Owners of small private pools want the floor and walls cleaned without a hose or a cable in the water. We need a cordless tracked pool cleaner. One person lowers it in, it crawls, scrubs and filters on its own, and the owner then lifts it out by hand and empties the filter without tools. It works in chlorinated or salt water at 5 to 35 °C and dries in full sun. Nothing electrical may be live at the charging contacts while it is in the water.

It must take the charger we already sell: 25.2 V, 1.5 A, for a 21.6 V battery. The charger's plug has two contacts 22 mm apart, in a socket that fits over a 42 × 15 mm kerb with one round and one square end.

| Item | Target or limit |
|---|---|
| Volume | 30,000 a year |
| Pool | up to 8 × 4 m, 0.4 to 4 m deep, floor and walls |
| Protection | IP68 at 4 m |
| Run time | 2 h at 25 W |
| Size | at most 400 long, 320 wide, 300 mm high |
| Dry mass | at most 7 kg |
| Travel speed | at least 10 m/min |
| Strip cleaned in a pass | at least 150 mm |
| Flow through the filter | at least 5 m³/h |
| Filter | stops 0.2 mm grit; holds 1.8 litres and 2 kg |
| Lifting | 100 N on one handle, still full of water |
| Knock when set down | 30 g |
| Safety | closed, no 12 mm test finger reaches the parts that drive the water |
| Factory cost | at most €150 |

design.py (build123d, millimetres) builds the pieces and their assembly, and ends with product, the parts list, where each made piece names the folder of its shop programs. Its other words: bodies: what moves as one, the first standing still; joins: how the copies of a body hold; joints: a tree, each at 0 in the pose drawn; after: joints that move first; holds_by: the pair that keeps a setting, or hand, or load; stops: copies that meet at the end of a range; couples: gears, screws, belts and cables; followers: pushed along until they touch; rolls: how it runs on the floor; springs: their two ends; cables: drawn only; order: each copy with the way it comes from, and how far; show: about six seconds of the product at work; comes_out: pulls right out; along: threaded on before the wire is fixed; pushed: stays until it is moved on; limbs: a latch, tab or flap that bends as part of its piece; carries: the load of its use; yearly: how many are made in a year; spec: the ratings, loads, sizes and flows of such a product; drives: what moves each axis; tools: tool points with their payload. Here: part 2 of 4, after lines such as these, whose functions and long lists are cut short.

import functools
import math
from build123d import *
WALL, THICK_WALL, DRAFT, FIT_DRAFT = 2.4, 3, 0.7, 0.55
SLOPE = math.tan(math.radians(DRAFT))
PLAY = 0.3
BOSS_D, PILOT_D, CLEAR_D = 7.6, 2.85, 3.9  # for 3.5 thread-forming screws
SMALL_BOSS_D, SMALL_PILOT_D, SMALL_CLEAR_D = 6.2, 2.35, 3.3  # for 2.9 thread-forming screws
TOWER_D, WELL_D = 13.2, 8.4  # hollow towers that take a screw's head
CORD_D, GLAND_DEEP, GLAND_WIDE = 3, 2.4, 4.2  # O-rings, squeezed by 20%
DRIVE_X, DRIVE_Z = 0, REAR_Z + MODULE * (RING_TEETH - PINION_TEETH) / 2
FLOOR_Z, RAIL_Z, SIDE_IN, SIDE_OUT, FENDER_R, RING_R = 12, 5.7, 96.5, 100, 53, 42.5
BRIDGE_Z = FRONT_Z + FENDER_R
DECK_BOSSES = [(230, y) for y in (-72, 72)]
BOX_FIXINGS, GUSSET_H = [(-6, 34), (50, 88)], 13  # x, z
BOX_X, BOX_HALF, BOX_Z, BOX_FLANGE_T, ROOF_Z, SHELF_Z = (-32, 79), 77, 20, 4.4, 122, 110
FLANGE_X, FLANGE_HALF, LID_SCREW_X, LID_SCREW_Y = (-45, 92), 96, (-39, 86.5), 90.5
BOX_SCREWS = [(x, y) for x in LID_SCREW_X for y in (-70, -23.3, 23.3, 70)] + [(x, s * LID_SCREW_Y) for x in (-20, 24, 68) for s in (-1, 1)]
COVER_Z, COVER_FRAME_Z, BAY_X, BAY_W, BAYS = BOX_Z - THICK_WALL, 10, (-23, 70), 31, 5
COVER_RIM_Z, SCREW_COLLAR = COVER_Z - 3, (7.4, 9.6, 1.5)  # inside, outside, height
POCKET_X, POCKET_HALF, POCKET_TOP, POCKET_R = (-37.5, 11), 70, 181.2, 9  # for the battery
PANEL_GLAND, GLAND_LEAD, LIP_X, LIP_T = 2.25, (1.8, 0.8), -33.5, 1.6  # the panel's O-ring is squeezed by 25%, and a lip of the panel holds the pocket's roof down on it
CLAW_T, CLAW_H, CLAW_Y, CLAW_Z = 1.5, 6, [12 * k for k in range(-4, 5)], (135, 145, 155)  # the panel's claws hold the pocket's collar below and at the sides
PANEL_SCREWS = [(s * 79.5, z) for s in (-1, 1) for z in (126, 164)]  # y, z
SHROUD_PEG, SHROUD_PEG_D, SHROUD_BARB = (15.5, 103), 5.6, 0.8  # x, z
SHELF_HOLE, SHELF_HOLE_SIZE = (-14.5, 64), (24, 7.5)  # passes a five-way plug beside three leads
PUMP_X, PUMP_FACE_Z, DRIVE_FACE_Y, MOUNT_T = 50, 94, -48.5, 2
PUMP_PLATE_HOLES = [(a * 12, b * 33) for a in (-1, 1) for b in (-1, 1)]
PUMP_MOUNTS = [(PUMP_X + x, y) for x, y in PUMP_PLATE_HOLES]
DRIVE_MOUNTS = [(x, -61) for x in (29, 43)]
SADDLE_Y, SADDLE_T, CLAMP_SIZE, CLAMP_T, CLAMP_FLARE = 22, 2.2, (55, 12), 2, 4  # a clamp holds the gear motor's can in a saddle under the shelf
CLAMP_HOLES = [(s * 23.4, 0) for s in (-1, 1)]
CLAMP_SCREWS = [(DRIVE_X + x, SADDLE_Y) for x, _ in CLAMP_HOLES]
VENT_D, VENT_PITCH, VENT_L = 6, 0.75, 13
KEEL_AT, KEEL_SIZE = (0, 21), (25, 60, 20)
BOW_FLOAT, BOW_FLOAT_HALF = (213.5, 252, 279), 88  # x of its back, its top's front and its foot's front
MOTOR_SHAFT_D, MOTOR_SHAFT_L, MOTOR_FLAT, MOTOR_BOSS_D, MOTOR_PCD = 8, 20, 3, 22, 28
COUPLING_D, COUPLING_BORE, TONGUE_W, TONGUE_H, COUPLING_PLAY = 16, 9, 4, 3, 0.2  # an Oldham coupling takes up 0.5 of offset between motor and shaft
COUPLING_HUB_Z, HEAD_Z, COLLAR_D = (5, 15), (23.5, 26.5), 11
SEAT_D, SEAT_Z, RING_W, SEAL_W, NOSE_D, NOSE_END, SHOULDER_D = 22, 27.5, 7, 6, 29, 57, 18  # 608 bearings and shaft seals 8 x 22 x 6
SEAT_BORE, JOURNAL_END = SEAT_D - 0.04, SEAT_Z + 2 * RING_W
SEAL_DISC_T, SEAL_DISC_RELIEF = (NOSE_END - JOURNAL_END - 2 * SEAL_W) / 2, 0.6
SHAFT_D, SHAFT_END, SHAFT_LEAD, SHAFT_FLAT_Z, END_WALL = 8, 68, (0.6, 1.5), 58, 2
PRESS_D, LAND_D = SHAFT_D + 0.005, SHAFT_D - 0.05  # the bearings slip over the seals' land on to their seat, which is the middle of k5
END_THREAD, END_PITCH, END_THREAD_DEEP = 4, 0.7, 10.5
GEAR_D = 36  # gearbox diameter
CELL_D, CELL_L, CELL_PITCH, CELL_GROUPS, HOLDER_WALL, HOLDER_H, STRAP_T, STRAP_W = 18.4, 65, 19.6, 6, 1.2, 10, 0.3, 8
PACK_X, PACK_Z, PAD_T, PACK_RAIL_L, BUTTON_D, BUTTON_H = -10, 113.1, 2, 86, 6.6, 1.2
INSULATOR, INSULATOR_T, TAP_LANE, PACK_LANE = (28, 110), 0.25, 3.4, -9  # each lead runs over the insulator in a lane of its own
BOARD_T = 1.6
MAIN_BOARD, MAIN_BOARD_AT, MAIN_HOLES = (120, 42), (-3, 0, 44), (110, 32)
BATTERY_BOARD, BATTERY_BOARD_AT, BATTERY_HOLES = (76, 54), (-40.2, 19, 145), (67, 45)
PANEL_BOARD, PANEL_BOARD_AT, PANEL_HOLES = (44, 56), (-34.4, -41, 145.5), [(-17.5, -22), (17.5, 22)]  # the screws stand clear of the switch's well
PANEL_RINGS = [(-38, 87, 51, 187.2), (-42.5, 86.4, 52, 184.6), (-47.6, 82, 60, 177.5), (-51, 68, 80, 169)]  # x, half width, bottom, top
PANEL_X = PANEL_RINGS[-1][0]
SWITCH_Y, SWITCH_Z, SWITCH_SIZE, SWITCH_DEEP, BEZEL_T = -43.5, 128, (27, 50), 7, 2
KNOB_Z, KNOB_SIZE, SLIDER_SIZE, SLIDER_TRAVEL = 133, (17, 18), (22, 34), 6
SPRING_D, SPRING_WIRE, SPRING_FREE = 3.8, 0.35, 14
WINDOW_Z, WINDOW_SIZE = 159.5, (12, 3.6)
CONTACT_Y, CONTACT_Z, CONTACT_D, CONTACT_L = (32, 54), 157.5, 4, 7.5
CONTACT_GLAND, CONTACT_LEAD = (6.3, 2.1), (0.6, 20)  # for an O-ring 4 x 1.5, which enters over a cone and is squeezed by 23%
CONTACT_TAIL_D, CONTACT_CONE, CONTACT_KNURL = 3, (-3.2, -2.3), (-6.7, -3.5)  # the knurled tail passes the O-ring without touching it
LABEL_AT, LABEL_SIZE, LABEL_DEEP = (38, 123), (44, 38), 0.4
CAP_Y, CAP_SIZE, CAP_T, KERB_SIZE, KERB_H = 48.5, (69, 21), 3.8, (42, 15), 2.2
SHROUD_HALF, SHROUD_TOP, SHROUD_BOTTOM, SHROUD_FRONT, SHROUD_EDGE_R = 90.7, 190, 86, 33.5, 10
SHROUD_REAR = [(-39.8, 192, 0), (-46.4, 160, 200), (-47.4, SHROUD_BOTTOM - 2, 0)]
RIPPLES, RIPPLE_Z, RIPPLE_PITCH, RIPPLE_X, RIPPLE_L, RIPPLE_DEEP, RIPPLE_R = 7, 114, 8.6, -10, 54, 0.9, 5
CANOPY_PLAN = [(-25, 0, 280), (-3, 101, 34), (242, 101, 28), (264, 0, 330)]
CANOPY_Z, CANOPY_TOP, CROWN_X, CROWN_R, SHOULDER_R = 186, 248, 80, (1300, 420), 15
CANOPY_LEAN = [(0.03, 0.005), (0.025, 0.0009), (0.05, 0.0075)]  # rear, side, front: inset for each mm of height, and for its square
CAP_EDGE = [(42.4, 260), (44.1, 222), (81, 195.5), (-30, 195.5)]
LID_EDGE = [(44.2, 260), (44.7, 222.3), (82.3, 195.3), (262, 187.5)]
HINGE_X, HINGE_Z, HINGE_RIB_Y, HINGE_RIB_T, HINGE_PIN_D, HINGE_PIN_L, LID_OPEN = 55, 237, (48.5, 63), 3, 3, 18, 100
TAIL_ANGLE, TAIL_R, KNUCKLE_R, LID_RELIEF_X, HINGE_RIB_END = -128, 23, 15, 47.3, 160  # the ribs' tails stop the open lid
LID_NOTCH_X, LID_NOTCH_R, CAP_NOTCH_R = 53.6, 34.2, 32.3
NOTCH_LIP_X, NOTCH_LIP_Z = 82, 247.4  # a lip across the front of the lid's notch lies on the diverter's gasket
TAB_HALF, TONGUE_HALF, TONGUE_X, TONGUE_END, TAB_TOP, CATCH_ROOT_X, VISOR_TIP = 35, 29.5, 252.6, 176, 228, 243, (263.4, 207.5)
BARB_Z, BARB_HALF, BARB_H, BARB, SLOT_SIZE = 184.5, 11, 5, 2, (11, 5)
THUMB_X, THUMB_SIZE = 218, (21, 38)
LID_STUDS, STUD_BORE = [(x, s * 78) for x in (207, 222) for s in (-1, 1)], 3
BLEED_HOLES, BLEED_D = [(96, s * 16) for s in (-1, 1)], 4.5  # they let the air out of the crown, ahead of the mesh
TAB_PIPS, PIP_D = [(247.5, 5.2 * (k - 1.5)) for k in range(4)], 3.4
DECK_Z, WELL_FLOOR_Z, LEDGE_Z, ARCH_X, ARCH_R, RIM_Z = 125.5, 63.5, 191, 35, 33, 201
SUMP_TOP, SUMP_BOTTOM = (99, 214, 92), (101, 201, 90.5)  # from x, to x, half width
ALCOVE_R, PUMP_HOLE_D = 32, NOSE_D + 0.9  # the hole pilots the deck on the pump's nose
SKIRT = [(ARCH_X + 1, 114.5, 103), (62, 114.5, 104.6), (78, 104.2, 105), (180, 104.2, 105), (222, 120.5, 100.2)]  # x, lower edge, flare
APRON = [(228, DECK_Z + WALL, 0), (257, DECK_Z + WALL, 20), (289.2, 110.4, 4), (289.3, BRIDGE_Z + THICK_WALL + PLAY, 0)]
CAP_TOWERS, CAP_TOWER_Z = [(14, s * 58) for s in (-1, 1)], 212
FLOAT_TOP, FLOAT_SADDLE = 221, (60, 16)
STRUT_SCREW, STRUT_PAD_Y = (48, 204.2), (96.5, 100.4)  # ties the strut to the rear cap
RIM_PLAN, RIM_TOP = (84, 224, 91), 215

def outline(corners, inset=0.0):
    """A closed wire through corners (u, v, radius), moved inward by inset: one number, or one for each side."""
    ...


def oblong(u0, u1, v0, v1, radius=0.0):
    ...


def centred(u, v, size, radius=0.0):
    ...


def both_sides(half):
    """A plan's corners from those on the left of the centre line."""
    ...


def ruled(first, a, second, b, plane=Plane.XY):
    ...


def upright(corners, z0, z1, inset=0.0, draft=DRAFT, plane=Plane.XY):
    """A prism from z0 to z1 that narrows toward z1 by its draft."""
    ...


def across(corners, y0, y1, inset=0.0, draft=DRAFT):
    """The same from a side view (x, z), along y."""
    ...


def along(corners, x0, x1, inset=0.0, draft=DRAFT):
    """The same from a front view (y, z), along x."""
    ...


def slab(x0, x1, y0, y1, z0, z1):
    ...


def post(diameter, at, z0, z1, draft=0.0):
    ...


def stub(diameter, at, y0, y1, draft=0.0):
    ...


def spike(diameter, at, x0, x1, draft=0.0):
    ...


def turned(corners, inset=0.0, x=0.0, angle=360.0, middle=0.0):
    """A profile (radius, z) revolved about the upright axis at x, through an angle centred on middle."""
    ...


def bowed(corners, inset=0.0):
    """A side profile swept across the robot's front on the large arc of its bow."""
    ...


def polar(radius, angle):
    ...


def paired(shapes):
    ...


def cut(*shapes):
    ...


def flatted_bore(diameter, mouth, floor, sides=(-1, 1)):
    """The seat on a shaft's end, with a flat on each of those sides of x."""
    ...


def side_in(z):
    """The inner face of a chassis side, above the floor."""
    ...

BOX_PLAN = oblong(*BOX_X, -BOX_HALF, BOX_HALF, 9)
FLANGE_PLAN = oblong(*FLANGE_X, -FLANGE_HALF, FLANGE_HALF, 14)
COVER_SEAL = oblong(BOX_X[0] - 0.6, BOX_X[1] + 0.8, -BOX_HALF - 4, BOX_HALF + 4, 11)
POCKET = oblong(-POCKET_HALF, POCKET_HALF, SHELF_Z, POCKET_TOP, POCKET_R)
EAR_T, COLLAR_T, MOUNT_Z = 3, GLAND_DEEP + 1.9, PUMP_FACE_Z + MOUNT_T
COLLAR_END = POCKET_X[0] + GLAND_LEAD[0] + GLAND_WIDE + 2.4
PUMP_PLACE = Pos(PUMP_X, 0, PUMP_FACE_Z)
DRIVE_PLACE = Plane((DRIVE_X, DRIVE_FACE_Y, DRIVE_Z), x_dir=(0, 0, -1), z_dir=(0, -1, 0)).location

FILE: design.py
def nose_bore():
    """Seats two bearings on a shoulder, then two lip seals between two discs."""
    return turned([(0, SEAT_Z - 5), (SHOULDER_D / 2, SEAT_Z - 5), (SHOULDER_D / 2, SEAT_Z), (SEAT_BORE / 2, SEAT_Z), (SEAT_BORE / 2, NOSE_END - 0.8), (SEAT_D / 2 + 0.4, NOSE_END), (0, NOSE_END)])


def box_room(inset):
    """The dry room under the roof and the battery's shelf."""
    return upright(BOX_PLAN, BOX_Z, ROOF_Z - inset, inset) - across([(-50, SHELF_Z - inset), (POCKET_X[1] + inset, SHELF_Z - inset), (POCKET_X[1] + inset + 0.3, ROOF_Z + 1), (-50, ROOF_Z + 1)], -99, 99, draft=0)


def pocket_case(wall, x0, x1, foot_r=0):
    """The outside of the battery's pocket."""
    top, low = POCKET_TOP + wall, SHELF_Z - COLLAR_T
    foot = POCKET_HALF + wall + (top - low) * SLOPE
    return along([(-foot, low, foot_r), (foot, low, foot_r), (POCKET_HALF + wall, top, POCKET_R + wall), (-POCKET_HALF - wall, top, POCKET_R + wall)], x0, x1, draft=0)


def flange_boss(x, y):
    """A boss for a cover screw, tied to the wall by a web; those at the rear run into the wall."""
    top, r = BOX_Z + 13, BOSS_D / 2
    if x == LID_SCREW_X[0]:
        top, r = BOX_Z + 7.5, r - 0.6
        plan = [(BOX_X[0] + 3, y + r + 0.15, 0), (x - r, y + r, r - 0.1), (x - r, y - r, r - 0.1), (BOX_X[0] + 3, y - r - 0.15, 0)]
        return upright(plan, BOX_Z + 1, top + 1, draft=0) & across([(x - 9, 0), (x + 12, 0), (x + 12, top + 0.3), (x - 9, top)], -99, 99, draft=0)
    web = oblong(x - 1.1, x + 1.1, *sorted((y, math.copysign(BOX_HALF - 2, y)))) if abs(y) == LID_SCREW_Y else oblong(BOX_X[1] - 4, x, y - 1.1, y + 1.1)
    return post(BOSS_D, (x, y), BOX_Z + 1, top, 1.5) + upright(web, BOX_Z + 1, top - 1)


def shelf_hole(inset, z0, z1):
    return upright(centred(*SHELF_HOLE, SHELF_HOLE_SIZE, 2.5), z0, z1, inset, 1)


def shelf_grooves(inset):
    """They keep the wall even under the pocket's round corners."""
    groove = upright(oblong(COLLAR_END + 1.4, POCKET_X[1] - 0.5, POCKET_HALF - 7, POCKET_HALF + 0.8, 2.5), SHELF_Z - 4, SHELF_Z + 6, inset, 1)
    return paired([groove - along(POCKET, *POCKET_X, inset=-WALL - inset, draft=0)])


def panel_gland():
    """A cone leads the panel's O-ring into its counterbore."""
    start, wall = POCKET_X[0] + GLAND_LEAD[0], 0.12 - PANEL_GLAND
    return [ruled(outline(POCKET, wall - GLAND_LEAD[1]), POCKET_X[0], outline(POCKET, wall), start, Plane.YZ), along(POCKET, start, start + GLAND_WIDE, wall, FIT_DRAFT)]


def gusset(x, z):
    """It braces a fixing's boss above and below; the lower one runs down to the flange."""
    root, tip = (BOX_Z + 3,) * 2 if z - GUSSET_H < BOX_Z + BOX_FLANGE_T else (z - GUSSET_H, z - 3)
    return ruled(outline(oblong(x - 1.2, x + 1.2, root, z + GUSSET_H)), 2.5 - BOX_HALF, outline(oblong(x - 0.95, x + 0.95, tip, z + 3)), 2 - FLANGE_HALF, Plane.XZ)


def motor_saddle():
    """A rib from the rear wall over the gear motor's can, with a boss on each side."""
    with BuildPart() as saddle:
        add(upright(oblong(BOX_X[0], CLAMP_SCREWS[1][0], SADDLE_Y - SADDLE_T / 2, SADDLE_Y + SADDLE_T / 2), ROOF_Z - 1, MOUNT_Z + 1))
        add([post(SMALL_BOSS_D + 0.3, at, ROOF_Z - 1, MOUNT_Z, DRAFT) for at in CLAMP_SCREWS])
        add(box_room(THICK_WALL - 1), mode=Mode.INTERSECT)
        cut(stub(GEAR_D, (DRIVE_X, DRIVE_Z), SADDLE_Y - SADDLE_T, SADDLE_Y + SADDLE_T))
    return saddle.part


def make_motor_box():
    shroud_in = shroud_side(SHROUD_PEG[1] + 4) - WALL
    crowned = ruled(outline(FLANGE_PLAN, 0.12), BOX_Z + BOX_FLANGE_T - 0.4, outline(FLANGE_PLAN, 20), BOX_Z + BOX_FLANGE_T)
    with BuildPart() as box:
        add([box_room(0), ruled(outline(FLANGE_PLAN), BOX_Z, outline(FLANGE_PLAN, 0.12), BOX_Z + BOX_FLANGE_T - 0.4), crowned])
        add(pocket_case(2.6, COLLAR_END - 1.2, 20) & upright(oblong(-50, POCKET_X[1] + THICK_WALL + 0.4, -80, 80), SHELF_Z - 5, 200))
        add(pocket_case(COLLAR_T, POCKET_X[0], 0, POCKET_R + COLLAR_T + 1) & upright(oblong(-50, COLLAR_END, -80, 80), SHELF_Z - 5, 200))
        add([along(centred(math.copysign(abs(y) - 2, y), z, (12, 9), 3.5), POCKET_X[0], POCKET_X[0] + EAR_T, draft=0) for y, z in PANEL_SCREWS])
        add([place * post(NOSE_D + 0.7, (0, 0), SEAT_Z - 1.5, NOSE_END, DRAFT) for place in (PUMP_PLACE, DRIVE_PLACE)])
        add([flange_boss(*at) for at in BOX_SCREWS] + paired([gusset(*at) for at in BOX_FIXINGS]))
        add(paired([stub(BOSS_D + 1, at, BOX_HALF - 2.5, side_in(at[1] - 4) - 0.02, DRAFT) for at in BOX_FIXINGS] + [stub(BOSS_D + 0.6, SHROUD_PEG, BOX_HALF - 2.5, shroud_in, DRAFT), stub(SHROUD_PEG_D, SHROUD_PEG, shroud_in, shroud_in + SHROUD_BARB)]))
        cut(box_room(THICK_WALL), along(POCKET, *POCKET_X, draft=FIT_DRAFT), *panel_gland(), *shelf_grooves(0),
            upright(COVER_SEAL, BOX_Z, BOX_Z + GLAND_DEEP, -GLAND_WIDE / 2, 0) - upright(COVER_SEAL, BOX_Z, BOX_Z + GLAND_DEEP, GLAND_WIDE / 2, 0))
        add([post(BOSS_D + 0.6, at, ROOF_Z - 1, MOUNT_Z, DRAFT) for at in PUMP_MOUNTS + DRIVE_MOUNTS] + [motor_saddle()])
        add([along(oblong(s * CELL_PITCH - 0.9, s * CELL_PITCH + 0.9, PACK_Z + 1, PACK_Z + CELL_L - 1), POCKET_X[1] + 1, PACK_X + CELL_PITCH / 2 + 5.7) for s in (-1, 1)])  # they locate the pack between its cells
        cut(PUMP_PLACE * nose_bore(), DRIVE_PLACE * nose_bore(), shelf_hole(0, SHELF_Z - 5, SHELF_Z + 4),
            *[post(PILOT_D, at, MOUNT_Z, ROOF_Z - THICK_WALL, FIT_DRAFT) for at in PUMP_MOUNTS + DRIVE_MOUNTS], *[post(PILOT_D, at, BOX_Z, BOX_Z + 11.2, FIT_DRAFT) for at in BOX_SCREWS],
            *[spike(SMALL_CLEAR_D, at, POCKET_X[0], POCKET_X[0] + EAR_T) for at in PANEL_SCREWS], *[post(SMALL_PILOT_D, at, MOUNT_Z, SHELF_Z - THICK_WALL, FIT_DRAFT) for at in CLAMP_SCREWS],
            *paired([stub(PILOT_D, at, SIDE_OUT, BOX_HALF, FIT_DRAFT) for at in BOX_FIXINGS + [SHROUD_PEG]]))
    return box.part


BAY_Y = [BAY_W * (k - (BAYS - 1) / 2) for k in range(BAYS)]
MAIN_SCREWS = [(MAIN_BOARD_AT[0] + a * MAIN_HOLES[1] / 2, b * MAIN_HOLES[0] / 2) for a in (-1, 1) for b in (-1, 1)]
VENT_AT, VENT_Z, VENT_GLAND = (20.5, 0), COVER_Z - 1.2, (9.8, 1.15)  # for an O-ring 6 x 1.5, squeezed by 23%
SHORT_SEAT_Z = COVER_Z + 0.6


def make_box_cover():
    bays = oblong(*BAY_X, -BAYS * BAY_W / 2, BAYS * BAY_W / 2, 2)
    with BuildPart() as cover:
        add(upright(FLANGE_PLAN, BOX_Z, COVER_Z))
        add(upright(FLANGE_PLAN, COVER_Z + 1, COVER_RIM_Z, 0.1, 1.5) - upright(FLANGE_PLAN, COVER_Z + 1, COVER_RIM_Z, 1.9, -1.5))
        add([post(SCREW_COLLAR[1], at, COVER_Z + 1, COVER_Z - SCREW_COLLAR[2], 2) - post(SCREW_COLLAR[0], at, COVER_Z, COVER_RIM_Z) for at in BOX_SCREWS])
        add(upright(bays, COVER_Z + 1, COVER_FRAME_Z, -4.2, 2) - upright(bays, COVER_Z + 1, COVER_FRAME_Z, 0, -2))
        add([upright(oblong(BAY_X[0] - 1, BAY_X[1] + 1, y + BAY_W / 2 - 0.9, y + BAY_W / 2 + 0.9), COVER_Z + 1, COVER_FRAME_Z + 1, draft=1) for y in BAY_Y[:-1]])
        add([upright(oblong(a, b, y - 0.8, y + 0.8), COVER_Z + 1, COVER_Z - 2.8) for a, b in ((FLANGE_X[0] + 1, BAY_X[0] - 2), (BAY_X[1] + 2, FLANGE_X[1] - 1)) for y in (-78.5, -46.6, 0, 46.6, 78.5)])
        add(paired([upright(oblong(x - 0.8, x + 0.8, BAYS * BAY_W / 2 + 2, FLANGE_HALF - 1), COVER_Z + 1, COVER_Z - 2.8) for x in (2, 46)]))
        add(upright(BOX_PLAN, BOX_Z - 1, BOX_Z + 2.8, THICK_WALL + PLAY, 3) - upright(BOX_PLAN, BOX_Z - 1, BOX_Z + 2.8, THICK_WALL + 2.4, -3))  # pilot lip
        add([post(SMALL_BOSS_D + 0.3, at, BOX_Z - 1, MAIN_BOARD_AT[2], DRAFT) for at in MAIN_SCREWS])
        add([post(VENT_D + 8, VENT_AT, COVER_Z + 1, VENT_Z, 3), post(2 * VENT_D, VENT_AT, BOX_Z - 1, VENT_Z + VENT_L, 1)])
        add(upright(centred(*KEEL_AT, KEEL_SIZE[:2]), BOX_Z - 1, BOX_Z + 3, -2, 3) - upright(centred(*KEEL_AT, KEEL_SIZE[:2]), BOX_Z - 1, BOX_Z + 3, -0.2, -3))
        cut(*[post(CLEAR_D, at, COVER_Z - 0.5, BOX_Z + 1) for at in BOX_SCREWS], *[post(2 * CLEAR_D - 0.6, at, COVER_Z - 0.5, SHORT_SEAT_Z) for at in BOX_SCREWS[:4]],
            *[post(SMALL_PILOT_D, at, MAIN_BOARD_AT[2], MAIN_BOARD_AT[2] - 12, FIT_DRAFT) for at in MAIN_SCREWS],
            post(VENT_D, VENT_AT, VENT_Z, VENT_Z + VENT_L), post(VENT_GLAND[0], VENT_AT, VENT_Z, VENT_Z + VENT_GLAND[1]))
    return cover.part


def make_keel():
    with BuildPart() as bar:
        Box(*KEEL_SIZE, align=(Align.CENTER, Align.CENTER, Align.MIN))
    return bar.part


def make_sealed_shaft():
    """A tongue for the coupling, the bearings' seat, the seals' land, and two flats."""
    r, head, (low, top) = LAND_D / 2, COUPLING_D / 2, HEAD_Z
    with BuildPart() as shaft:
        with BuildSketch(Plane.XZ) as section:
            Polygon((0, low - TONGUE_H), (head, low - TONGUE_H), (head, top), (COLLAR_D / 2, top), (COLLAR_D / 2, SEAT_Z), (PRESS_D / 2, SEAT_Z), (PRESS_D / 2, JOURNAL_END), (r, JOURNAL_END),
                    (r, SHAFT_END - SHAFT_LEAD[1]), (r - SHAFT_LEAD[0], SHAFT_END), (0, SHAFT_END), align=None)
        revolve(section.sketch, Axis.Z)
        cut(*[slab(s * half, s * COUPLING_D, -COUPLING_D, COUPLING_D, *span) for s in (-1, 1) for half, span in ((MOTOR_FLAT, (SHAFT_FLAT_Z, SHAFT_END)), (TONGUE_W / 2, (0, low)))])
        cut(post(END_THREAD, (0, 0), SHAFT_END, SHAFT_END - END_THREAD_DEEP))
    return shaft.part


def make_coupling_hub():
    """It sits on the motor's flat; its tongue lies along x."""
    low, top = COUPLING_HUB_Z
    with BuildPart() as hub:
        add(post(COUPLING_D, (0, 0), low, top + TONGUE_H, DRAFT))
        cut(*paired([slab(-COUPLING_D, COUPLING_D, TONGUE_W / 2, COUPLING_D, top, top + TONGUE_H)]))
        cut(flatted_bore(MOTOR_SHAFT_D, low, top + TONGUE_H, (1,)), post(MOTOR_SHAFT_D + 1.2, (0, 0), low, low + 0.5, 45))
    return hub.part


COUPLING_DISC_Z = (COUPLING_HUB_Z[1] + COUPLING_PLAY, HEAD_Z[0] - COUPLING_PLAY)


def make_coupling_disc():
    """It slides along x on the hub's tongue, and along y on the shaft's."""
    (low, top), slot = COUPLING_DISC_Z, centred(0, 0, (2 * COUPLING_D, TONGUE_W + COUPLING_PLAY / 2))
    with BuildPart() as disc:
        add([post(COUPLING_D, (0, 0), (low + top) / 2, end, DRAFT) for end in (low, top)])
        cut(*[post(COUPLING_BORE, (0, 0), (low + top) / 2, end, -DRAFT) for end in (low, top)])
        cut(upright(slot, low + TONGUE_H, low, draft=-1), upright(slot, top - TONGUE_H, top, draft=-1).rotate(Axis.Z, 90))
    return disc.part


def make_seal_disc():
    """One backs the seals and touches only the bearing's outer ring; a second keeps them in."""
    with BuildPart() as disc:
        with BuildSketch() as ring:
            Circle(SEAT_BORE / 2 + 0.04)
            Circle(SHAFT_D / 2 + 0.5, mode=Mode.SUBTRACT)
        extrude(ring.sketch, SEAL_DISC_T)
        chamfer(disc.edges().group_by(Axis.Z)[0].sort_by(SortBy.RADIUS)[-1], 0.3)
        cut(post(SHOULDER_D + 1, (0, 0), 0, SEAL_DISC_RELIEF))
    return disc.part


MOTOR_HOLES = [tuple(polar(MOTOR_PCD / 2, math.radians(45 + 90 * k)))[:2] for k in range(4)]
MOTOR_SLOTS = [([round(0.7 * c, 3) for c in at], [round(c, 3) for c in at]) for at in MOTOR_HOLES]
MOTOR_SEAT_D, MOTOR_HOLE_D, MOUNT_HOLE_D, BEND_R = MOTOR_BOSS_D + 0.1, 3.4, 4, 2
PUMP_PLATE = centred(0, 0, (38, 2 * PUMP_MOUNTS[1][1] + 13), 6)

BRACKET_REAR, BRACKET_FRONT, BRACKET_LOW, FOOT_FROM, FOOT_L = -18, 50, -18, 22, 19.5
FOOT_Z = MOUNT_Z - DRIVE_Z


def motor_seat():
    """Centres a motor's boss; the screw holes open into it, as a die leaves no web so thin"""
    with BuildSketch() as seat:
        Circle(MOTOR_SEAT_D / 2)
        with PolarLocations(0, len(MOTOR_HOLES), 45):
            SlotCenterPoint((0.85 * MOTOR_PCD / 2, 0), (MOTOR_PCD / 2, 0), MOTOR_HOLE_D)
    return seat.sketch


def make_pump_plate():
    with BuildPart() as plate:
        with BuildSketch() as blank:
            add(Face(outline(PUMP_PLATE)))
            cut(motor_seat())
            with Locations(*PUMP_PLATE_HOLES):
                Circle(MOUNT_HOLE_D / 2, mode=Mode.SUBTRACT)
        extrude(blank.sketch, MOUNT_T)
    return plate.part


def bracket_outline(top):
    """The upright plate, with the foot's strip reaching up to top."""
    return [(BRACKET_REAR, BRACKET_LOW, 8), (12, BRACKET_LOW, 8), (BRACKET_FRONT, -8, 4), (BRACKET_FRONT, top, 0), (FOOT_FROM, top, 0), (FOOT_FROM, 0, 1.4),
            (FOOT_FROM - 3.5, 0, 1.4), (FOOT_FROM - 3.5, -BRACKET_LOW, 6), (BRACKET_REAR, -BRACKET_LOW, 8)]


def make_drive_bracket():
    """The motor's face lies on z = 0; x points forward and y up."""
    bend_y = FOOT_Z - MOUNT_T - BEND_R
    with BuildPart() as bracket:
        with BuildSketch() as blank:
            add(Face(outline(bracket_outline(bend_y))))
            cut(motor_seat())
        extrude(blank.sketch, MOUNT_T)
        with BuildSketch(Plane.YZ.offset(FOOT_FROM)) as foot:
            with Locations((bend_y, MOUNT_T + BEND_R)):
                Circle(MOUNT_T + BEND_R)
                Circle(BEND_R, mode=Mode.SUBTRACT)
                Rectangle(9, 9, align=(Align.MIN, Align.MAX), mode=Mode.INTERSECT)
            with Locations((FOOT_Z, MOUNT_T + BEND_R)):
                Rectangle(MOUNT_T, FOOT_L - MOUNT_T - BEND_R, align=(Align.MAX, Align.MIN))
        extrude(foot.sketch, BRACKET_FRONT - FOOT_FROM)
        cut(*[stub(MOUNT_HOLE_D, (x - DRIVE_X, DRIVE_FACE_Y - y), FOOT_Z - 3, FOOT_Z + 1) for x, y in DRIVE_MOUNTS])
    return bracket.part


def clamp_trough(inset, half):
    """Round under the gear motor's axis, with sides that lean outward."""
    flare = math.radians(CLAMP_FLARE)
    apex = GEAR_D / 2 / math.sin(flare)
    mouth = (apex + FOOT_Z) * math.tan(flare)
    return across([(-mouth, FOOT_Z, 0), (0, -apex, GEAR_D / 2), (mouth, FOOT_Z, 0)], -half, half, inset, 0)


def make_motor_clamp():
    """A strap with two ears; the gear motor lies along y."""
    length, width = CLAMP_SIZE
    with BuildPart() as clamp:
        add([clamp_trough(-CLAMP_T, width), slab(-length, length, -width, width, FOOT_Z - WALL, FOOT_Z)])
        add(upright(centred(0, 0, CLAMP_SIZE, 3), FOOT_Z, -GEAR_D, draft=1), mode=Mode.INTERSECT)
        cut(clamp_trough(0, width), *[post(SMALL_CLEAR_D, at, FOOT_Z - WALL, FOOT_Z, -1) for at in CLAMP_HOLES])
    return clamp.part


# ---------------------------------------------------------------- battery and boards
CELL_Y = [CELL_PITCH * (k - (CELL_GROUPS - 1) / 2) for k in range(CELL_GROUPS)]
CELL_SPOTS = [(s * CELL_PITCH / 2, y) for y in CELL_Y for s in (-1, 1)]
HOLDER_R, RAIL_IN, RAIL_T = CELL_D / 2 + HOLDER_WALL, CELL_PITCH / 2 + STRAP_W / 2 + 0.8, {-1: 1.6, 1: 1.3}  # rear and front rail follow the pocket's draft, and squeeze the pads by 28%
BRIDGE_STRAP, BRIDGE_HOLE = (centred(0, 0, (CELL_PITCH + s * STRAP_W,) * 2, 2) for s in (1, -1))
END_STRAP, END_STRAP_HOLE = centred(0, 0, (CELL_PITCH + STRAP_W, STRAP_W), 2), 2


def make_cell_holder():
    """Twelve sockets; the cells' ends lie at z = 0. A minus end stands on a rail, and a plus end's shoulder on a floor that keeps the strap off the can."""
    with BuildPart() as holder:
        add([post(2 * HOLDER_R + 0.2, at, 0, HOLDER_H, DRAFT) for at in CELL_SPOTS])
        add([upright(oblong(*sorted((s * RAIL_IN, s * (CELL_PITCH / 2 + HOLDER_R + 0.1))), -PACK_RAIL_L / 2, PACK_RAIL_L / 2, 1.5), 0, -RAIL_T[s], draft=0) for s in (-1, 1)])
        cut(*[post(CELL_D + 0.2, at, k // 2 % 2 * (BUTTON_H - 0.05), HOLDER_H, -DRAFT) + post(BUTTON_D + 2, at, 0, BUTTON_H) for k, at in enumerate(CELL_SPOTS)])
    return holder.part


def make_bridge_strap():
    with BuildPart() as strap:
        with BuildSketch() as blank:
            add(Face(outline(BRIDGE_STRAP)))
            cut(Face(outline(BRIDGE_HOLE)))
        extrude(blank.sketch, STRAP_T)
    return strap.part


def make_end_strap():
    with BuildPart() as strap:
        with BuildSketch() as blank:
            add(Face(outline(END_STRAP)))
            Circle(END_STRAP_HOLE / 2, mode=Mode.SUBTRACT)
        extrude(blank.sketch, STRAP_T)
    return strap.part


TAP_SPOTS = [(TAP_LANE * (k - 1), y + CELL_PITCH - 2) for k, y in enumerate(CELL_Y[:-1])]
LEAD_WINDOWS = [centred(x, y + 1.5, (3, 6), 1) for x, y in TAP_SPOTS]
LEAD_NOTCH = [(PACK_LANE + 2.5, INSULATOR[1] / 2, 0), (PACK_LANE + 2.5, CELL_Y[-1] - 2, 1), (PACK_LANE - 2.5, CELL_Y[-1] - 2, 1), (PACK_LANE - 2.5, INSULATOR[1] / 2, 0)]
INSULATOR_OUTLINE = both_sides([(INSULATOR[0] / 2, INSULATOR[1] / 2, 1), *LEAD_NOTCH, (-INSULATOR[0] / 2, INSULATOR[1] / 2, 1)])


def make_pack_insulator():
    """A self-adhesive film over the straps, open where a lead is soldered on."""
    with BuildPart() as film:
        with BuildSketch() as blank:
            add(Face(outline(INSULATOR_OUTLINE)))
            cut(*[Face(outline(window)) for window in LEAD_WINDOWS])
        extrude(blank.sketch, INSULATOR_T, dir=(0, 0, 1))
    return film.part


PAD_SIZE = (5, PACK_RAIL_L - 2)


def make_battery_pad():
    with BuildPart() as pad:
        with BuildSketch() as blank:
            RectangleRounded(*PAD_SIZE, 1)
        extrude(blank.sketch, PAD_T)
    return pad.part


BOARD_HOLE_D, BOARD_CORNER_R = 3.2, 3


def corner_holes(spacing):
    return [(a * spacing[0] / 2, b * spacing[1] / 2) for a in (-1, 1) for b in (-1, 1)]


def bare_board(size, holes):
    with BuildPart() as board:
        with BuildSketch() as blank:
            RectangleRounded(*size, BOARD_CORNER_R)
            with Locations(*holes):
                Circle(BOARD_HOLE_D / 2, mode=Mode.SUBTRACT)
        extrude(blank.sketch, BOARD_T)
    return board.part


def make_main_board():
    return bare_board(MAIN_BOARD, corner_holes(MAIN_HOLES))


def make_battery_board():
    return bare_board(BATTERY_BOARD, corner_holes(BATTERY_HOLES))


def make_panel_board():
    return bare_board(PANEL_BOARD, PANEL_HOLES)


# ---------------------------------------------------------------- rear panel and shroud
BATTERY_SCREWS = [(BATTERY_BOARD_AT[1] + u, BATTERY_BOARD_AT[2] + v) for u, v in corner_holes(BATTERY_HOLES)]
PANEL_BOARD_SCREWS = [(PANEL_BOARD_AT[1] - u, PANEL_BOARD_AT[2] + v) for u, v in PANEL_HOLES]
SWITCH_WELL = centred(SWITCH_Y, SWITCH_Z, SWITCH_SIZE, 7)
SLIDER_X = (PANEL_X + BEZEL_T + 0.15, PANEL_X + SWITCH_DEEP - 0.15)
SPRING_Z = (SWITCH_Z - SWITCH_SIZE[1] / 2 + 2, KNOB_Z - SLIDER_SIZE[1] / 2)
SPRING_L = SPRING_Z[1] - SPRING_Z[0] - 0.1
KERB = [(y, z, 7 if y < CONTACT_Y[0] else 2) for y, z, _ in centred(sum(CONTACT_Y) / 2, CONTACT_Z, KERB_SIZE)]  # one end round and one square, so that the charger's plug grips it one way only
PACK_REAR_X = PACK_X - CELL_PITCH / 2 - HOLDER_R - 0.1


def panel_form(inset):
    rings = [Plane.YZ.offset(x + (inset if k > 1 else inset * k / 2)) * outline(oblong(-half, half, low, high, 8 + 2 * k), inset * (1, 0.95, 0.6, 0.1)[k]) for k, (x, half, low, high) in enumerate(PANEL_RINGS)]
    return Solid.make_loft(rings)


def panel_lip():
    """It lies on the pocket's collar, so that the O-ring's thrust stays within the panel."""
    root, low, half = PANEL_RINGS[0][0] - 0.5, POCKET_TOP + COLLAR_T + 0.02, POCKET_HALF - POCKET_R + 3
    side = [(root, low), (LIP_X - 1, low + 0.04), (LIP_X, low + 0.6), (LIP_X, low + LIP_T - 0.05), (PANEL_RINGS[0][0], low + LIP_T), (root, low + LIP_T - 0.4)]
    return across(side, -half - 1, half + 1, draft=0) & along(oblong(-half, half, low - 1, low + 3), root, LIP_X, draft=1)


def panel_claw(y, z, way):
    """A rib on the spigot that stands on the collar's face and hooks over its outside, which lies at y, z and faces that way."""
    root, mouth, spigot = PANEL_X + 1, POCKET_X[0], 1 - COLLAR_T
    side = [(root, spigot), (mouth, spigot), (mouth, 0.02), (LIP_X - 1, 0.06), (LIP_X, 0.6), (LIP_X, CLAW_H / 2), (mouth, CLAW_H), (root, CLAW_H + 0.5)]
    rib = across(side, -CLAW_T, CLAW_T, draft=0) & along(centred(0, 0, (CLAW_T, 3 * CLAW_H)), root, LIP_X, draft=FIT_DRAFT)
    return Plane((0, y, z), x_dir=(1, 0, 0), z_dir=way).location * rib


def panel_claws():
    side = lambda z: POCKET_HALF + COLLAR_T + (POCKET_TOP + COLLAR_T - z) * SLOPE
    return [panel_claw(y, SHELF_Z - COLLAR_T, (0, 0, -1)) for y in CLAW_Y] + paired([panel_claw(side(z), z, (0, 1, 0)) for z in CLAW_Z])


def make_rear_panel():
    inner, mouth = PANEL_X + WALL, POCKET_X[0]
    with BuildPart() as inside:
        add(along(POCKET, PANEL_X + 1, mouth, -2.2, 0.6) + along(POCKET, mouth, mouth + GLAND_LEAD[0] + GLAND_WIDE + 1, 0.1, FIT_DRAFT))  # the spigot carries the O-ring
        cut(along(POCKET, mouth + 7.5, PANEL_X, 1.9, 0.6))
        add([spike(SMALL_BOSS_D + 0.4, at, PANEL_X + 1, mouth, DRAFT) for at in PANEL_SCREWS]
            + [spike(SMALL_BOSS_D, at, PANEL_X + 1, BATTERY_BOARD_AT[0], DRAFT) for at in BATTERY_SCREWS]
            + [spike(SMALL_BOSS_D + 0.2, at, PANEL_X + 1, PANEL_BOARD_AT[0] - BOARD_T, DRAFT) for at in PANEL_BOARD_SCREWS]
            + [spike(CONTACT_D + 5, (y, CONTACT_Z), PANEL_X + 1, PANEL_X - CONTACT_KNURL[0], DRAFT) for y in CONTACT_Y]
            + [along(oblong(y - 0.9, y + 0.9, *span), PANEL_X + 1, PACK_REAR_X - 0.05) for y in CELL_Y[1::3] for span in ((SHELF_Z + 1, SHELF_Z + 7), (POCKET_TOP - 6.5, POCKET_TOP - 1))]
            + [along(SWITCH_WELL, PANEL_X + 1, PANEL_X + SWITCH_DEEP + 2.2, -1.2, 1)] + panel_claws())
        add(panel_form(WALL / 2) + slab(PANEL_RINGS[0][0] - 2, 0, -84, 84, 90, 184), mode=Mode.INTERSECT)
    with BuildPart() as panel:
        add(panel_form(0))
        cut(panel_form(WALL))
        add([inside.part, panel_lip(), along(KERB, PANEL_X + 0.5, PANEL_X - KERB_H, draft=0) - along(KERB, PANEL_X, PANEL_X - KERB_H, 1.6, 0)])
        cut(along(SWITCH_WELL, PANEL_X - 1, PANEL_X + BEZEL_T, draft=0), along(centred(SWITCH_Y, SWITCH_Z, (SLIDER_SIZE[0] + 0.6, SWITCH_SIZE[1] - 4), 5), PANEL_X, PANEL_X + SWITCH_DEEP),
            along(centred(SWITCH_Y, WINDOW_Z, WINDOW_SIZE, 1.5), PANEL_X - 1, inner + 1, draft=0),
            along(centred(*LABEL_AT, LABEL_SIZE, 2), PANEL_X - 1, PANEL_X + LABEL_DEEP, draft=0),
            *[spike(d, (y, CONTACT_Z), PANEL_X - 1, PANEL_X + deep) for y in CONTACT_Y for d, deep in (CONTACT_GLAND, (CONTACT_D + 0.1, -CONTACT_CONE[0]), (CONTACT_TAIL_D - 0.06, CONTACT_L + 1))],
            *[spike(CONTACT_GLAND[0], (y, CONTACT_Z), PANEL_X + CONTACT_LEAD[0], PANEL_X - 1, -CONTACT_LEAD[1]) for y in CONTACT_Y],
            *[spike(SMALL_PILOT_D, at, mouth, mouth - 7.5, FIT_DRAFT) for at in PANEL_SCREWS], *[spike(SMALL_PILOT_D, at, x, x - 8.4, FIT_DRAFT) for x, spots in ((BATTERY_BOARD_AT[0], BATTERY_SCREWS), (PANEL_BOARD_AT[0] - BOARD_T, PANEL_BOARD_SCREWS)) for at in spots])
    return panel.part


def make_switch_bezel():
    with BuildPart() as bezel:
        add(along(SWITCH_WELL, PANEL_X, PANEL_X + BEZEL_T, 0.1, 0))
        cut(along(centred(SWITCH_Y, KNOB_Z - SLIDER_TRAVEL / 2, (KNOB_SIZE[0] + 0.5, KNOB_SIZE[1] + SLIDER_TRAVEL), 5), PANEL_X - 1, PANEL_X + BEZEL_T + 1, draft=0))
    return bezel.part


MAGNET_D, MAGNET_H, KNOB_TOP = 6, 3, PANEL_X - 2.2


def make_slider():
    knob, plate = centred(SWITCH_Y, KNOB_Z, KNOB_SIZE, 5), centred(SWITCH_Y, KNOB_Z, SLIDER_SIZE, 5)
    with BuildPart() as slider:
        add([along(plate, SLIDER_X[1], SLIDER_X[0]), along(knob, SLIDER_X[0], KNOB_TOP, draft=1)])
        fillet(slider.faces().sort_by(Axis.X)[0].edges(), 1)
        cut(along(plate, SLIDER_X[1], SLIDER_X[0] + 1.8, 1.8, 0), along(knob, SLIDER_X[1], KNOB_TOP + 2, 2, 1))
        add(spike(MAGNET_D + 3.4, (SWITCH_Y, KNOB_Z), KNOB_TOP + 1, SLIDER_X[1], DRAFT))
        cut(spike(MAGNET_D - 0.09, (SWITCH_Y, KNOB_Z), SLIDER_X[1], SLIDER_X[1] - MAGNET_H), spike(MAGNET_D - 1.5, (SWITCH_Y, KNOB_Z), SLIDER_X[1], KNOB_TOP + 2))
    return slider.part


def make_slider_spring():
    with BuildPart() as spring:
        with BuildSketch() as coil:
            Circle(SPRING_D / 2)
            Circle(SPRING_D / 2 - SPRING_WIRE, mode=Mode.SUBTRACT)
        extrude(coil.sketch, SPRING_L)
    return spring.part


def make_light_window():
    with BuildPart() as window:
        add(along(centred(SWITCH_Y, WINDOW_Z, WINDOW_SIZE, 1.5), PANEL_X, PANEL_X + WALL, 0.04, 0))
        add(along(centred(SWITCH_Y, WINDOW_Z, WINDOW_SIZE, 1.5), PANEL_X + WALL, PANEL_X + WALL + 1.2, -1.5, 0))
    return window.part


CONTACT_HEAD = (7.8, 1.6)
CONTACT_SECTION = [(0, -CONTACT_L), (CONTACT_TAIL_D / 2 - 0.3, -CONTACT_L), (CONTACT_TAIL_D / 2, 0.3 - CONTACT_L), (CONTACT_TAIL_D / 2, CONTACT_CONE[0]), (CONTACT_D / 2, CONTACT_CONE[1]), (CONTACT_D / 2, 0),
                   (CONTACT_HEAD[0] / 2, 0, 0.3), (CONTACT_HEAD[0] / 2, CONTACT_HEAD[1], 0.6), (0, CONTACT_HEAD[1])]


def make_charging_contact():
    with BuildPart() as contact:
        with BuildSketch(Plane.XZ) as section:
            add(Face(outline(CONTACT_SECTION)))
        revolve(section.sketch, Axis.Z)
    return contact.part


def make_contact_cap():
    with BuildPart() as cap:
        add(along(centred(CAP_Y, CONTACT_Z, CAP_SIZE, 3), PANEL_X + 5, PANEL_X - CAP_T - 1, draft=3) & panel_form(0).translate((-CAP_T, 0, 0)))
        cut(panel_form(0), along(KERB, PANEL_X, PANEL_X - KERB_H - 0.1, 0.25, 0))  # stretched over the kerb
    return cap.part


def shroud_side(z):
    return SHROUD_HALF - (z - SHROUD_BOTTOM) * SLOPE


def shroud_form(inset):
    low = SHROUD_BOTTOM - 20
    with BuildPart() as form:
        add(across([(-70, low - inset, 0), (SHROUD_FRONT + 0.4, low - inset, 0), (SHROUD_FRONT - 1.2, SHROUD_TOP, 31), (-70, SHROUD_TOP, 0)], -99, 99, inset, 0))
        add(along([(s * (shroud_side(z) - inset), z) for s, z in ((-1, low - 9), (1, low - 9), (1, 200), (-1, 200))], -80, 50, draft=0), mode=Mode.INTERSECT)
        fillet([edge for edge in form.edges() if abs(edge.center().Y) > 50 and edge.center().X > -60 and edge.center().Z > low + 5], SHROUD_EDGE_R - inset)
    return form.part


def shroud_openings():
    """Round the drive's nose, and toward the pump."""
    notch = across([(DRIVE_X + s * (NOSE_D / 2 + gap), z, r) for s, gap, z, r in ((-1, 2, 70, 0), (1, 2, 70, 0), (1, 1, DRIVE_Z + NOSE_D / 2 + 1, 15), (-1, 1, DRIVE_Z + NOSE_D / 2 + 1, 15))], -BOX_HALF, -110, draft=0)
    return [notch, upright(oblong(POCKET_X[1] + 2.7, 60, -BOX_HALF - 4.5, BOX_HALF + 4.5, 4), SHROUD_BOTTOM - 1, 195, -0.5)]


def shroud_extent():
    return across([*SHROUD_REAR, (50, SHROUD_BOTTOM - 2, 0), (50, 192, 0)], -99, 99, draft=0) & slab(-60, 60, -99, 99, SHROUD_BOTTOM, 200)


def make_shroud():
    half = RIPPLE_L / 2
    ripple = Solid.revolve(Face(Wire([Edge.make_three_point_arc((-half, RIPPLE_R - RIPPLE_DEEP - 0.1), (0, RIPPLE_R), (half, RIPPLE_R - RIPPLE_DEEP - 0.1)),
                                      *Wire.make_polygon([(half, RIPPLE_R - RIPPLE_DEEP - 0.1), (half, 0), (-half, 0), (-half, RIPPLE_R - RIPPLE_DEEP - 0.1)], close=False).edges()])), 360, Axis.X)
    with BuildPart() as shroud:
        add(shroud_form(0))
        cut(shroud_form(WALL))
        add(shroud_extent(), mode=Mode.INTERSECT)
        lead_in = along([(SHROUD_HALF - WALL - 0.3, SHROUD_BOTTOM), (SHROUD_HALF - WALL + 1.1, SHROUD_BOTTOM), (SHROUD_HALF - WALL - 0.3, SHROUD_BOTTOM + 4)], SHROUD_PEG[0] - 4, SHROUD_PEG[0] + 4, draft=0)
        cut(*shroud_openings(), *paired([stub(SHROUD_PEG_D + PLAY, SHROUD_PEG, BOX_HALF + 5, 99), lead_in]))  # it snaps over the box's two pegs
        heights = [RIPPLE_Z + k * RIPPLE_PITCH for k in range(RIPPLES)]
        cut(*paired([Pos(RIPPLE_X + 4 * (-1) ** k, shroud_side(z) + RIPPLE_R - RIPPLE_DEEP, z) * ripple for k, z in enumerate(heights)]))
    return shroud.part


# ---------------------------------------------------------------- canopy: rear cap and lid
def canopy_insets(z, inset):
    """How far each side of the canopy's plan has leant in at a height."""
    rise = z - CANOPY_Z
    rear, side, front = (a * rise + b * rise ** 2 + inset * math.hypot(1, a + 2 * b * rise) for a, b in CANOPY_LEAN)
    return [rear, side, front, front, side, rear]


def canopy_ring(z, inset):
    lean = canopy_insets(z, 0)
    corners = [(x, y, r + 0.8 * (lean[k] + lean[k - 1]) / 2) for k, (x, y, r) in enumerate(both_sides(CANOPY_PLAN))]
    return Plane.XY.offset(z) * outline(corners, canopy_insets(z, inset))


@functools.cache
def canopy(inset):
    lengthwise, crosswise = CROWN_R[0] - inset, CROWN_R[1] - inset
    sag = crosswise - math.sqrt(crosswise ** 2 - 120 ** 2)
    arch = Wire([Edge.make_three_point_arc((0, -120, lengthwise - sag), (0, 0, lengthwise), (0, 120, lengthwise - sag)),
                 *Wire.make_polygon([(0, 120, lengthwise - sag), (0, 120, lengthwise - 120), (0, -120, lengthwise - 120), (0, -120, lengthwise - sag)], close=False).edges()])
    crown = Solid.revolve(Face(arch), 20, Axis.Y).rotate(Axis.Y, -8).translate((CROWN_X, 0, CANOPY_TOP - CROWN_R[0]))
    with BuildPart() as dome:
        add(Solid.make_loft([canopy_ring(z, inset) for z in (CANOPY_Z - inset, 208, 230, 252)]))
        add(crown, mode=Mode.INTERSECT)
        fillet(dome.faces().sort_by(Axis.Z)[-1].edges(), SHOULDER_R - inset)
    return dome.part


def round_hinge(radius, angle):
    return tuple(Vector(HINGE) + polar(radius, math.radians(angle)))[:2]


HINGE = (HINGE_X, HINGE_Z)
LUG_Y, LUG_T, LUG_R, LUG_FOOT, LUG_THROAT = (HINGE_RIB_Y[0] + HINGE_RIB_T + PLAY, HINGE_RIB_Y[1] - PLAY), 4, 3.2, STRUT_SCREW[1] + 3, 227.2  # a screwdriver passes under the lugs
STOP_FACE, STOP_TOP = [round_hinge(r, TAIL_ANGLE + LID_OPEN) for r in (KNUCKLE_R + 2.5, TAIL_R + 1)], HINGE_Z - 5
STOP_BAR = [*STOP_FACE, (STOP_FACE[1][0] + 0.2, STOP_TOP), (STOP_FACE[0][0] - 0.2, STOP_TOP)]
LUG = [(-20, 202, 0), (-7, 202, 0), (-1, CAP_TOWER_Z + PLAY, 8), (32, CAP_TOWER_Z + PLAY, 8), (39, LUG_FOOT, 8), (64, LUG_FOOT, 10), *STOP_BAR[1:], (HINGE_X + 1.2, HINGE_Z + LUG_R, 3), (HINGE_X - LUG_R, HINGE_Z + LUG_R, 3.1),
       (HINGE_X - LUG_R - 0.2, LUG_THROAT, 0), (CAP_EDGE[1][0], LUG_THROAT, 2.5), (CAP_EDGE[0][0] - 0.1, 260, 0), (-20, 260, 0)]


def lug_throat():
    """Room under the lugs' eyes for the edge of the open lid."""
    rear = HINGE_X - LUG_R - 2
    return across([(rear, LUG_THROAT), (HINGE_X - 1, LUG_THROAT, 2.5), (HINGE_X - LUG_R - 0.2, HINGE_Z - 1), (rear, HINGE_Z - 1)], LUG_Y[1] + 2, LUG_Y[0] - 1, draft=FIT_DRAFT)


def strut_hole():
    return stub(SMALL_CLEAR_D, STRUT_SCREW, STRUT_PAD_Y[0] - 1, 112)


def make_rear_cap():
    tapered = lambda y0, y1: along([(y0 + 0.3, 200), (y1 - 0.3, 200), (y1 + 0.2, 250), (y0 - 0.2, 250)], -30, 90, draft=0)
    extent = across([*CAP_EDGE, (-30, 260)], -110, 110, draft=0)
    swing = Solid.make_cone(14.7, 11.2, 54, Plane((HINGE_X, 30, HINGE_Z), z_dir=(0, 1, 0)))  # what the lid's rear edge sweeps
    with BuildPart() as cap:
        add([canopy(0), post(2 * CAP_NOTCH_R + 11, (PUMP_X, 0), 235, 252, 8) & canopy(-1)])
        cut(canopy(WALL))
        add(extent, mode=Mode.INTERSECT)
        cut(*paired([swing - slab(0, 99, LUG_Y[0] + 0.1, LUG_Y[1] - 0.1, 200, 260)]))
        lugs = [across(LUG, LUG_Y[0] - 1, LUG_Y[1] + 1, draft=0) & tapered(y, y + LUG_T) for y in (LUG_Y[0], LUG_Y[1] - LUG_T)]
        pad = upright(oblong(STRUT_SCREW[0] - 4, STRUT_SCREW[0] + 4, STRUT_PAD_Y[0], 102), STRUT_SCREW[1] - 3, 228, draft=-FIT_DRAFT) & extent
        add([part & canopy(WALL / 2) for part in [post(BOSS_D, at, CAP_TOWER_Z, 250, -DRAFT) for at in CAP_TOWERS] + paired([*lugs, pad])])
        add(paired([across(STOP_BAR, 40, 70, draft=0) & tapered(HINGE_RIB_Y[0] - 0.5, HINGE_RIB_Y[1] + HINGE_RIB_T + 0.5)]))
        cut(post(2 * CAP_NOTCH_R, (PUMP_X, 0), 240, 255, -1), *[post(PILOT_D, at, CAP_TOWER_Z, 250, FIT_DRAFT) & canopy(0.7 * WALL) for at in CAP_TOWERS],
            stub(HINGE_PIN_D, HINGE, -HINGE_RIB_Y[1], HINGE_RIB_Y[1]), *paired([lug_throat(), strut_hole()]))
    return cap.part


SEAL_RIB = oblong(RIM_PLAN[0] + 4.5, RIM_PLAN[1] - 9.5, 4 - RIM_PLAN[2], RIM_PLAN[2] - 4, 11)
CATCH_TOP = [(CATCH_ROOT_X - 3, TAB_TOP + 1.1, 0), (TONGUE_X + 3.6, TAB_TOP, 8), (*VISOR_TIP, 0)]


def tab_form(inset):
    """The bulge at the lid's front, from which the catch hangs."""
    side = [(215, 180 - 2 * inset, 0), (TONGUE_X + WALL + 0.9, 180 - 2 * inset, 0), (TONGUE_X + WALL + 0.2, TAB_TOP, 6), (215, TAB_TOP + 3, 0)]
    return across(side, -50, 50, inset, 0) & upright(oblong(200, 280, -TAB_HALF - 0.5, TAB_HALF + 0.5), 170, 240, inset)


def catch_room():
    """The catch and the slit on each side of it."""
    return along([(s * (TONGUE_HALF + gap), z) for s, gap, z in ((-1, 2.2, 170), (1, 2.2, 170), (1, 1.4, 240), (-1, 1.4, 240))], CATCH_ROOT_X, 270, draft=0)


def catch_window():
    return slab(TONGUE_X - 1, 275, -BARB_HALF - 0.5, BARB_HALF + 0.5, BARB_Z - 0.1, BARB_Z + BARB_H + 1.5)


def catch():
    """The tongue that hooks under the body's barb, and the visor that a finger lifts."""
    x, z = VISOR_TIP
    side = [*CATCH_TOP, (x - 2.2, z - 0.8, 0), (TONGUE_X + 2.9, TAB_TOP - 4, 0.7), (TONGUE_X + 2.4, TONGUE_END, 0), (TONGUE_X + 1.6, TONGUE_END, 0), (TONGUE_X + 0.45, TONGUE_END + 3, 0),
            (TONGUE_X - 0.1, TAB_TOP - 2.2, 2.5), (CATCH_ROOT_X - 3, TAB_TOP - 1.2, 0)]
    front = [(TONGUE_HALF - 6, TONGUE_END - 0.5, 4), (TONGUE_HALF - 0.5, 190, 10), (TONGUE_HALF + 0.1, 240, 0)]
    return (across(side, -40, 40, draft=0) & along(front + [(-y, z, r) for y, z, r in reversed(front)], 230, 270, draft=0)) - catch_window()


def hinge_bores():
    return paired([stub(HINGE_PIN_D + 0.3, HINGE, HINGE_RIB_Y[0] - 1, HINGE_RIB_Y[1] + HINGE_RIB_T + 1), stub(HINGE_PIN_D + 0.5, HINGE, HINGE_RIB_Y[1] + HINGE_RIB_T + 0.3, 140, -FIT_DRAFT)])


KNUCKLE = [(LID_EDGE[1][0], HINGE_Z, 0), (*round_hinge(TAIL_R, TAIL_ANGLE - 22), 0), (*round_hinge(TAIL_R, TAIL_ANGLE), 1), (*round_hinge(KNUCKLE_R, TAIL_ANGLE), 0),
           (*round_hinge(KNUCKLE_R + 1.5, -95), 12), (*round_hinge(KNUCKLE_R + 1.5, -50), 12), (HINGE_X + KNUCKLE_R - 0.5, STOP_TOP + 0.6, 1.5), (RIM_PLAN[0] + 16, STOP_TOP + 0.6, 20), (HINGE_RIB_END, 242, 0),
           (HINGE_RIB_END, 250, 0), (LID_EDGE[1][0], 250, 0)]


def make_lid():
    collar = post(2 * LID_NOTCH_R + 12, (LID_NOTCH_X, 0), 235, 252, 8) & slab(HINGE_X + 14, 99, -50, 50, 230, 260)
    with BuildPart() as lid:
        add([canopy(0), tab_form(0)])
        add([collar & canopy(-1), upright(centred(THUMB_X, 0, THUMB_SIZE, 10), 225, 250, draft=2) & canopy(-1)])
        cut(canopy(WALL), tab_form(WALL))
        cut(*[post(BLEED_D, at, 240, 252, 1) for at in BLEED_HOLES])
        add(across([*LID_EDGE, (262, 260)], -110, 110, draft=0), mode=Mode.INTERSECT)
        inside = [upright(SEAL_RIB, RIM_TOP, 250, draft=-0.6) - upright(SEAL_RIB, RIM_TOP - 1, 251, 1.5, 0.6)] + [post(6.4, at, 224, 250, -1) for at in LID_STUDS]
        inside += paired([across(KNUCKLE, y, y + HINGE_RIB_T, draft=0) & upright(oblong(30, HINGE_RIB_END + 5, y, y + HINGE_RIB_T), 250, 210, -0.1, FIT_DRAFT) for y in HINGE_RIB_Y])
        add([part & canopy(WALL / 2) for part in inside])
        add([upright(oblong(THUMB_X + k * 5.5 - 1, THUMB_X + k * 5.5 + 1, -10 + 3.5 * abs(k), 10 - 3.5 * abs(k), 0.9), 225, 250, draft=0) & canopy(-1.7) - canopy(WALL / 2) for k in (-1, 0, 1)])
        cut(catch_room())
        add([catch(), *[post(PIP_D, at, TAB_TOP - 0.2, TAB_TOP + 1.3, 10) for at in TAB_PIPS]])
        cut(*[post(STUD_BORE, at, 250, 223, -FIT_DRAFT) for at in LID_STUDS])
        cut(post(2 * LID_NOTCH_R, (LID_NOTCH_X, 0), 240, 255, -1) - upright(oblong(NOTCH_LIP_X, 99, -40, 40), 239, NOTCH_LIP_Z, draft=1))
        cut(*hinge_bores(), *paired([slab(40, LID_RELIEF_X, HINGE_RIB_Y[0] + HINGE_RIB_T, HINGE_RIB_Y[1], 236, 250)]))
    return lid.part


def make_float():
    plan = both_sides([(-16, 0, 230), (0, 78, 16), (30, 78, 6)])
    over_floor = across([(-20, 200), (3, CAP_TOWER_Z), (50, CAP_TOWER_Z), (50, 230), (-20, 230)], -90, 90, draft=0)
    with BuildPart() as block:
        add(ruled(outline(plan), LEDGE_Z + WALL, outline(plan, [6, 2, 1, 2, 6]), FLOAT_TOP))
        cut(post(2 * ALCOVE_R + 3, (PUMP_X, 0), LEDGE_Z, FLOAT_TOP + 1, -1.5), *[post(TOWER_D + 0.3, at, LEDGE_Z, FLOAT_TOP + 1, 1) for at in CAP_TOWERS])
        cut(*[upright(centred(x, y, FLOAT_SADDLE), LEDGE_Z, FLOAT_TOP + 1, draft=-2) & over_floor for x, y in CAP_TOWERS])  # the cap's ribs hold it down in these saddles
    return block.part


def make_bow_float():
    """It lies on the chassis's bridge, under the deck, on the two bosses."""
    (back, top, foot), low = BOW_FLOAT, BRIDGE_Z + THICK_WALL
    plan = lambda front: oblong(back, front, -BOW_FLOAT_HALF, BOW_FLOAT_HALF, 6)
    with BuildPart() as block:
        add([ruled(outline(plan(foot), -0.1), low, outline(plan(foot)), low + 4), ruled(outline(plan(foot)), low + 4, outline(plan(top), 1), DECK_Z - PLAY)])
        cut(*[post(BOSS_D, at, low, DECK_Z, 1) for at in DECK_BOSSES])
    return block.part


# ---------------------------------------------------------------- body with the filter well
def body_ring(z, inset):
    """The body's plan; it passes inside the canopy at its rim."""
    return outline(both_sides(CANOPY_PLAN), [side + inset for side in canopy_insets(RIM_Z - 3, WALL + 0.45)])

def body_wall(share):
    """The upper wall as a solid, from its outer face (share 0) to its inner (share 1). Both have draft upward."""
    lean, floor = (RIM_Z + 2 - DECK_Z) * SLOPE * 0.8, DECK_Z + share * WALL
    plan = ruled(body_ring(DECK_Z, share * 2.1 + (2 * share - 1) * lean), floor, body_ring(RIM_Z, share * 2.1), RIM_Z + 2 + 2 * share)
    arch = across([(-40, 110, 0), (ARCH_X + 0.3, 110, 0), (ARCH_X - 0.7, LEDGE_Z, ARCH_R), (-40, LEDGE_Z, 0)], -110, 110, -share * WALL, 0)
    return plan - arch + post(2 * (ALCOVE_R + (1 - share) * WALL), (PUMP_X, 0), floor, LEDGE_Z + WALL + 0.5 * share, -DRAFT)


def sump(share):
    top, bottom = (oblong(a, b, -half, half, 12) for a, b, half in (SUMP_TOP, SUMP_BOTTOM))
    return ruled(outline(bottom, share * WALL), WELL_FLOOR_Z + share * WALL, outline(top, share * WALL), DECK_Z + WALL * (0.5 + share))


def eased(rows, x):
    """The table's values at x, on a smooth curve that never overshoots them."""
    a, b = next((a, b) for a, b in zip(rows, rows[1:]) if x <= b[0] + 1e-6)
    t = (x - a[0]) / (b[0] - a[0])
    return [u + (v - u) * t * t * (3 - 2 * t) for u, v in zip(a[1:], b[1:])]


def skirt_sections(depth):
    """The flare that hangs over the chassis: control points of its cross-sections, at a depth under its face."""
    steps = 24
    for k in range(steps + 1):
        x = SKIRT[0][0] + (SKIRT[-1][0] - SKIRT[0][0]) * k / steps
        low, flare = eased(SKIRT, x)
        top = DECK_Z + 1.2 + 0.5 * (low - SKIRT[2][1])
        yield [(x, 97.9 - depth * 0.7, top - depth * 0.2), (x, 99 - depth, (top + low) / 2 + 2), (x, flare - 0.6 - depth * 0.9, (top + low) / 2 - depth * 0.3), (x, flare - depth, low)]


def skirt():
    return Solid.make_loft([Wire([Edge.make_bezier(*a), Edge.make_line(a[3], b[3]), Edge.make_bezier(*b[::-1]), Edge.make_line(b[0], a[0])]) for a, b in zip(skirt_sections(0), skirt_sections(WALL))])


def apron(inset):
    return bowed([*APRON[:3], (APRON[-1][0], 90, 0), (APRON[0][0], 90, 0)], [inset, inset, inset, 0, 0])
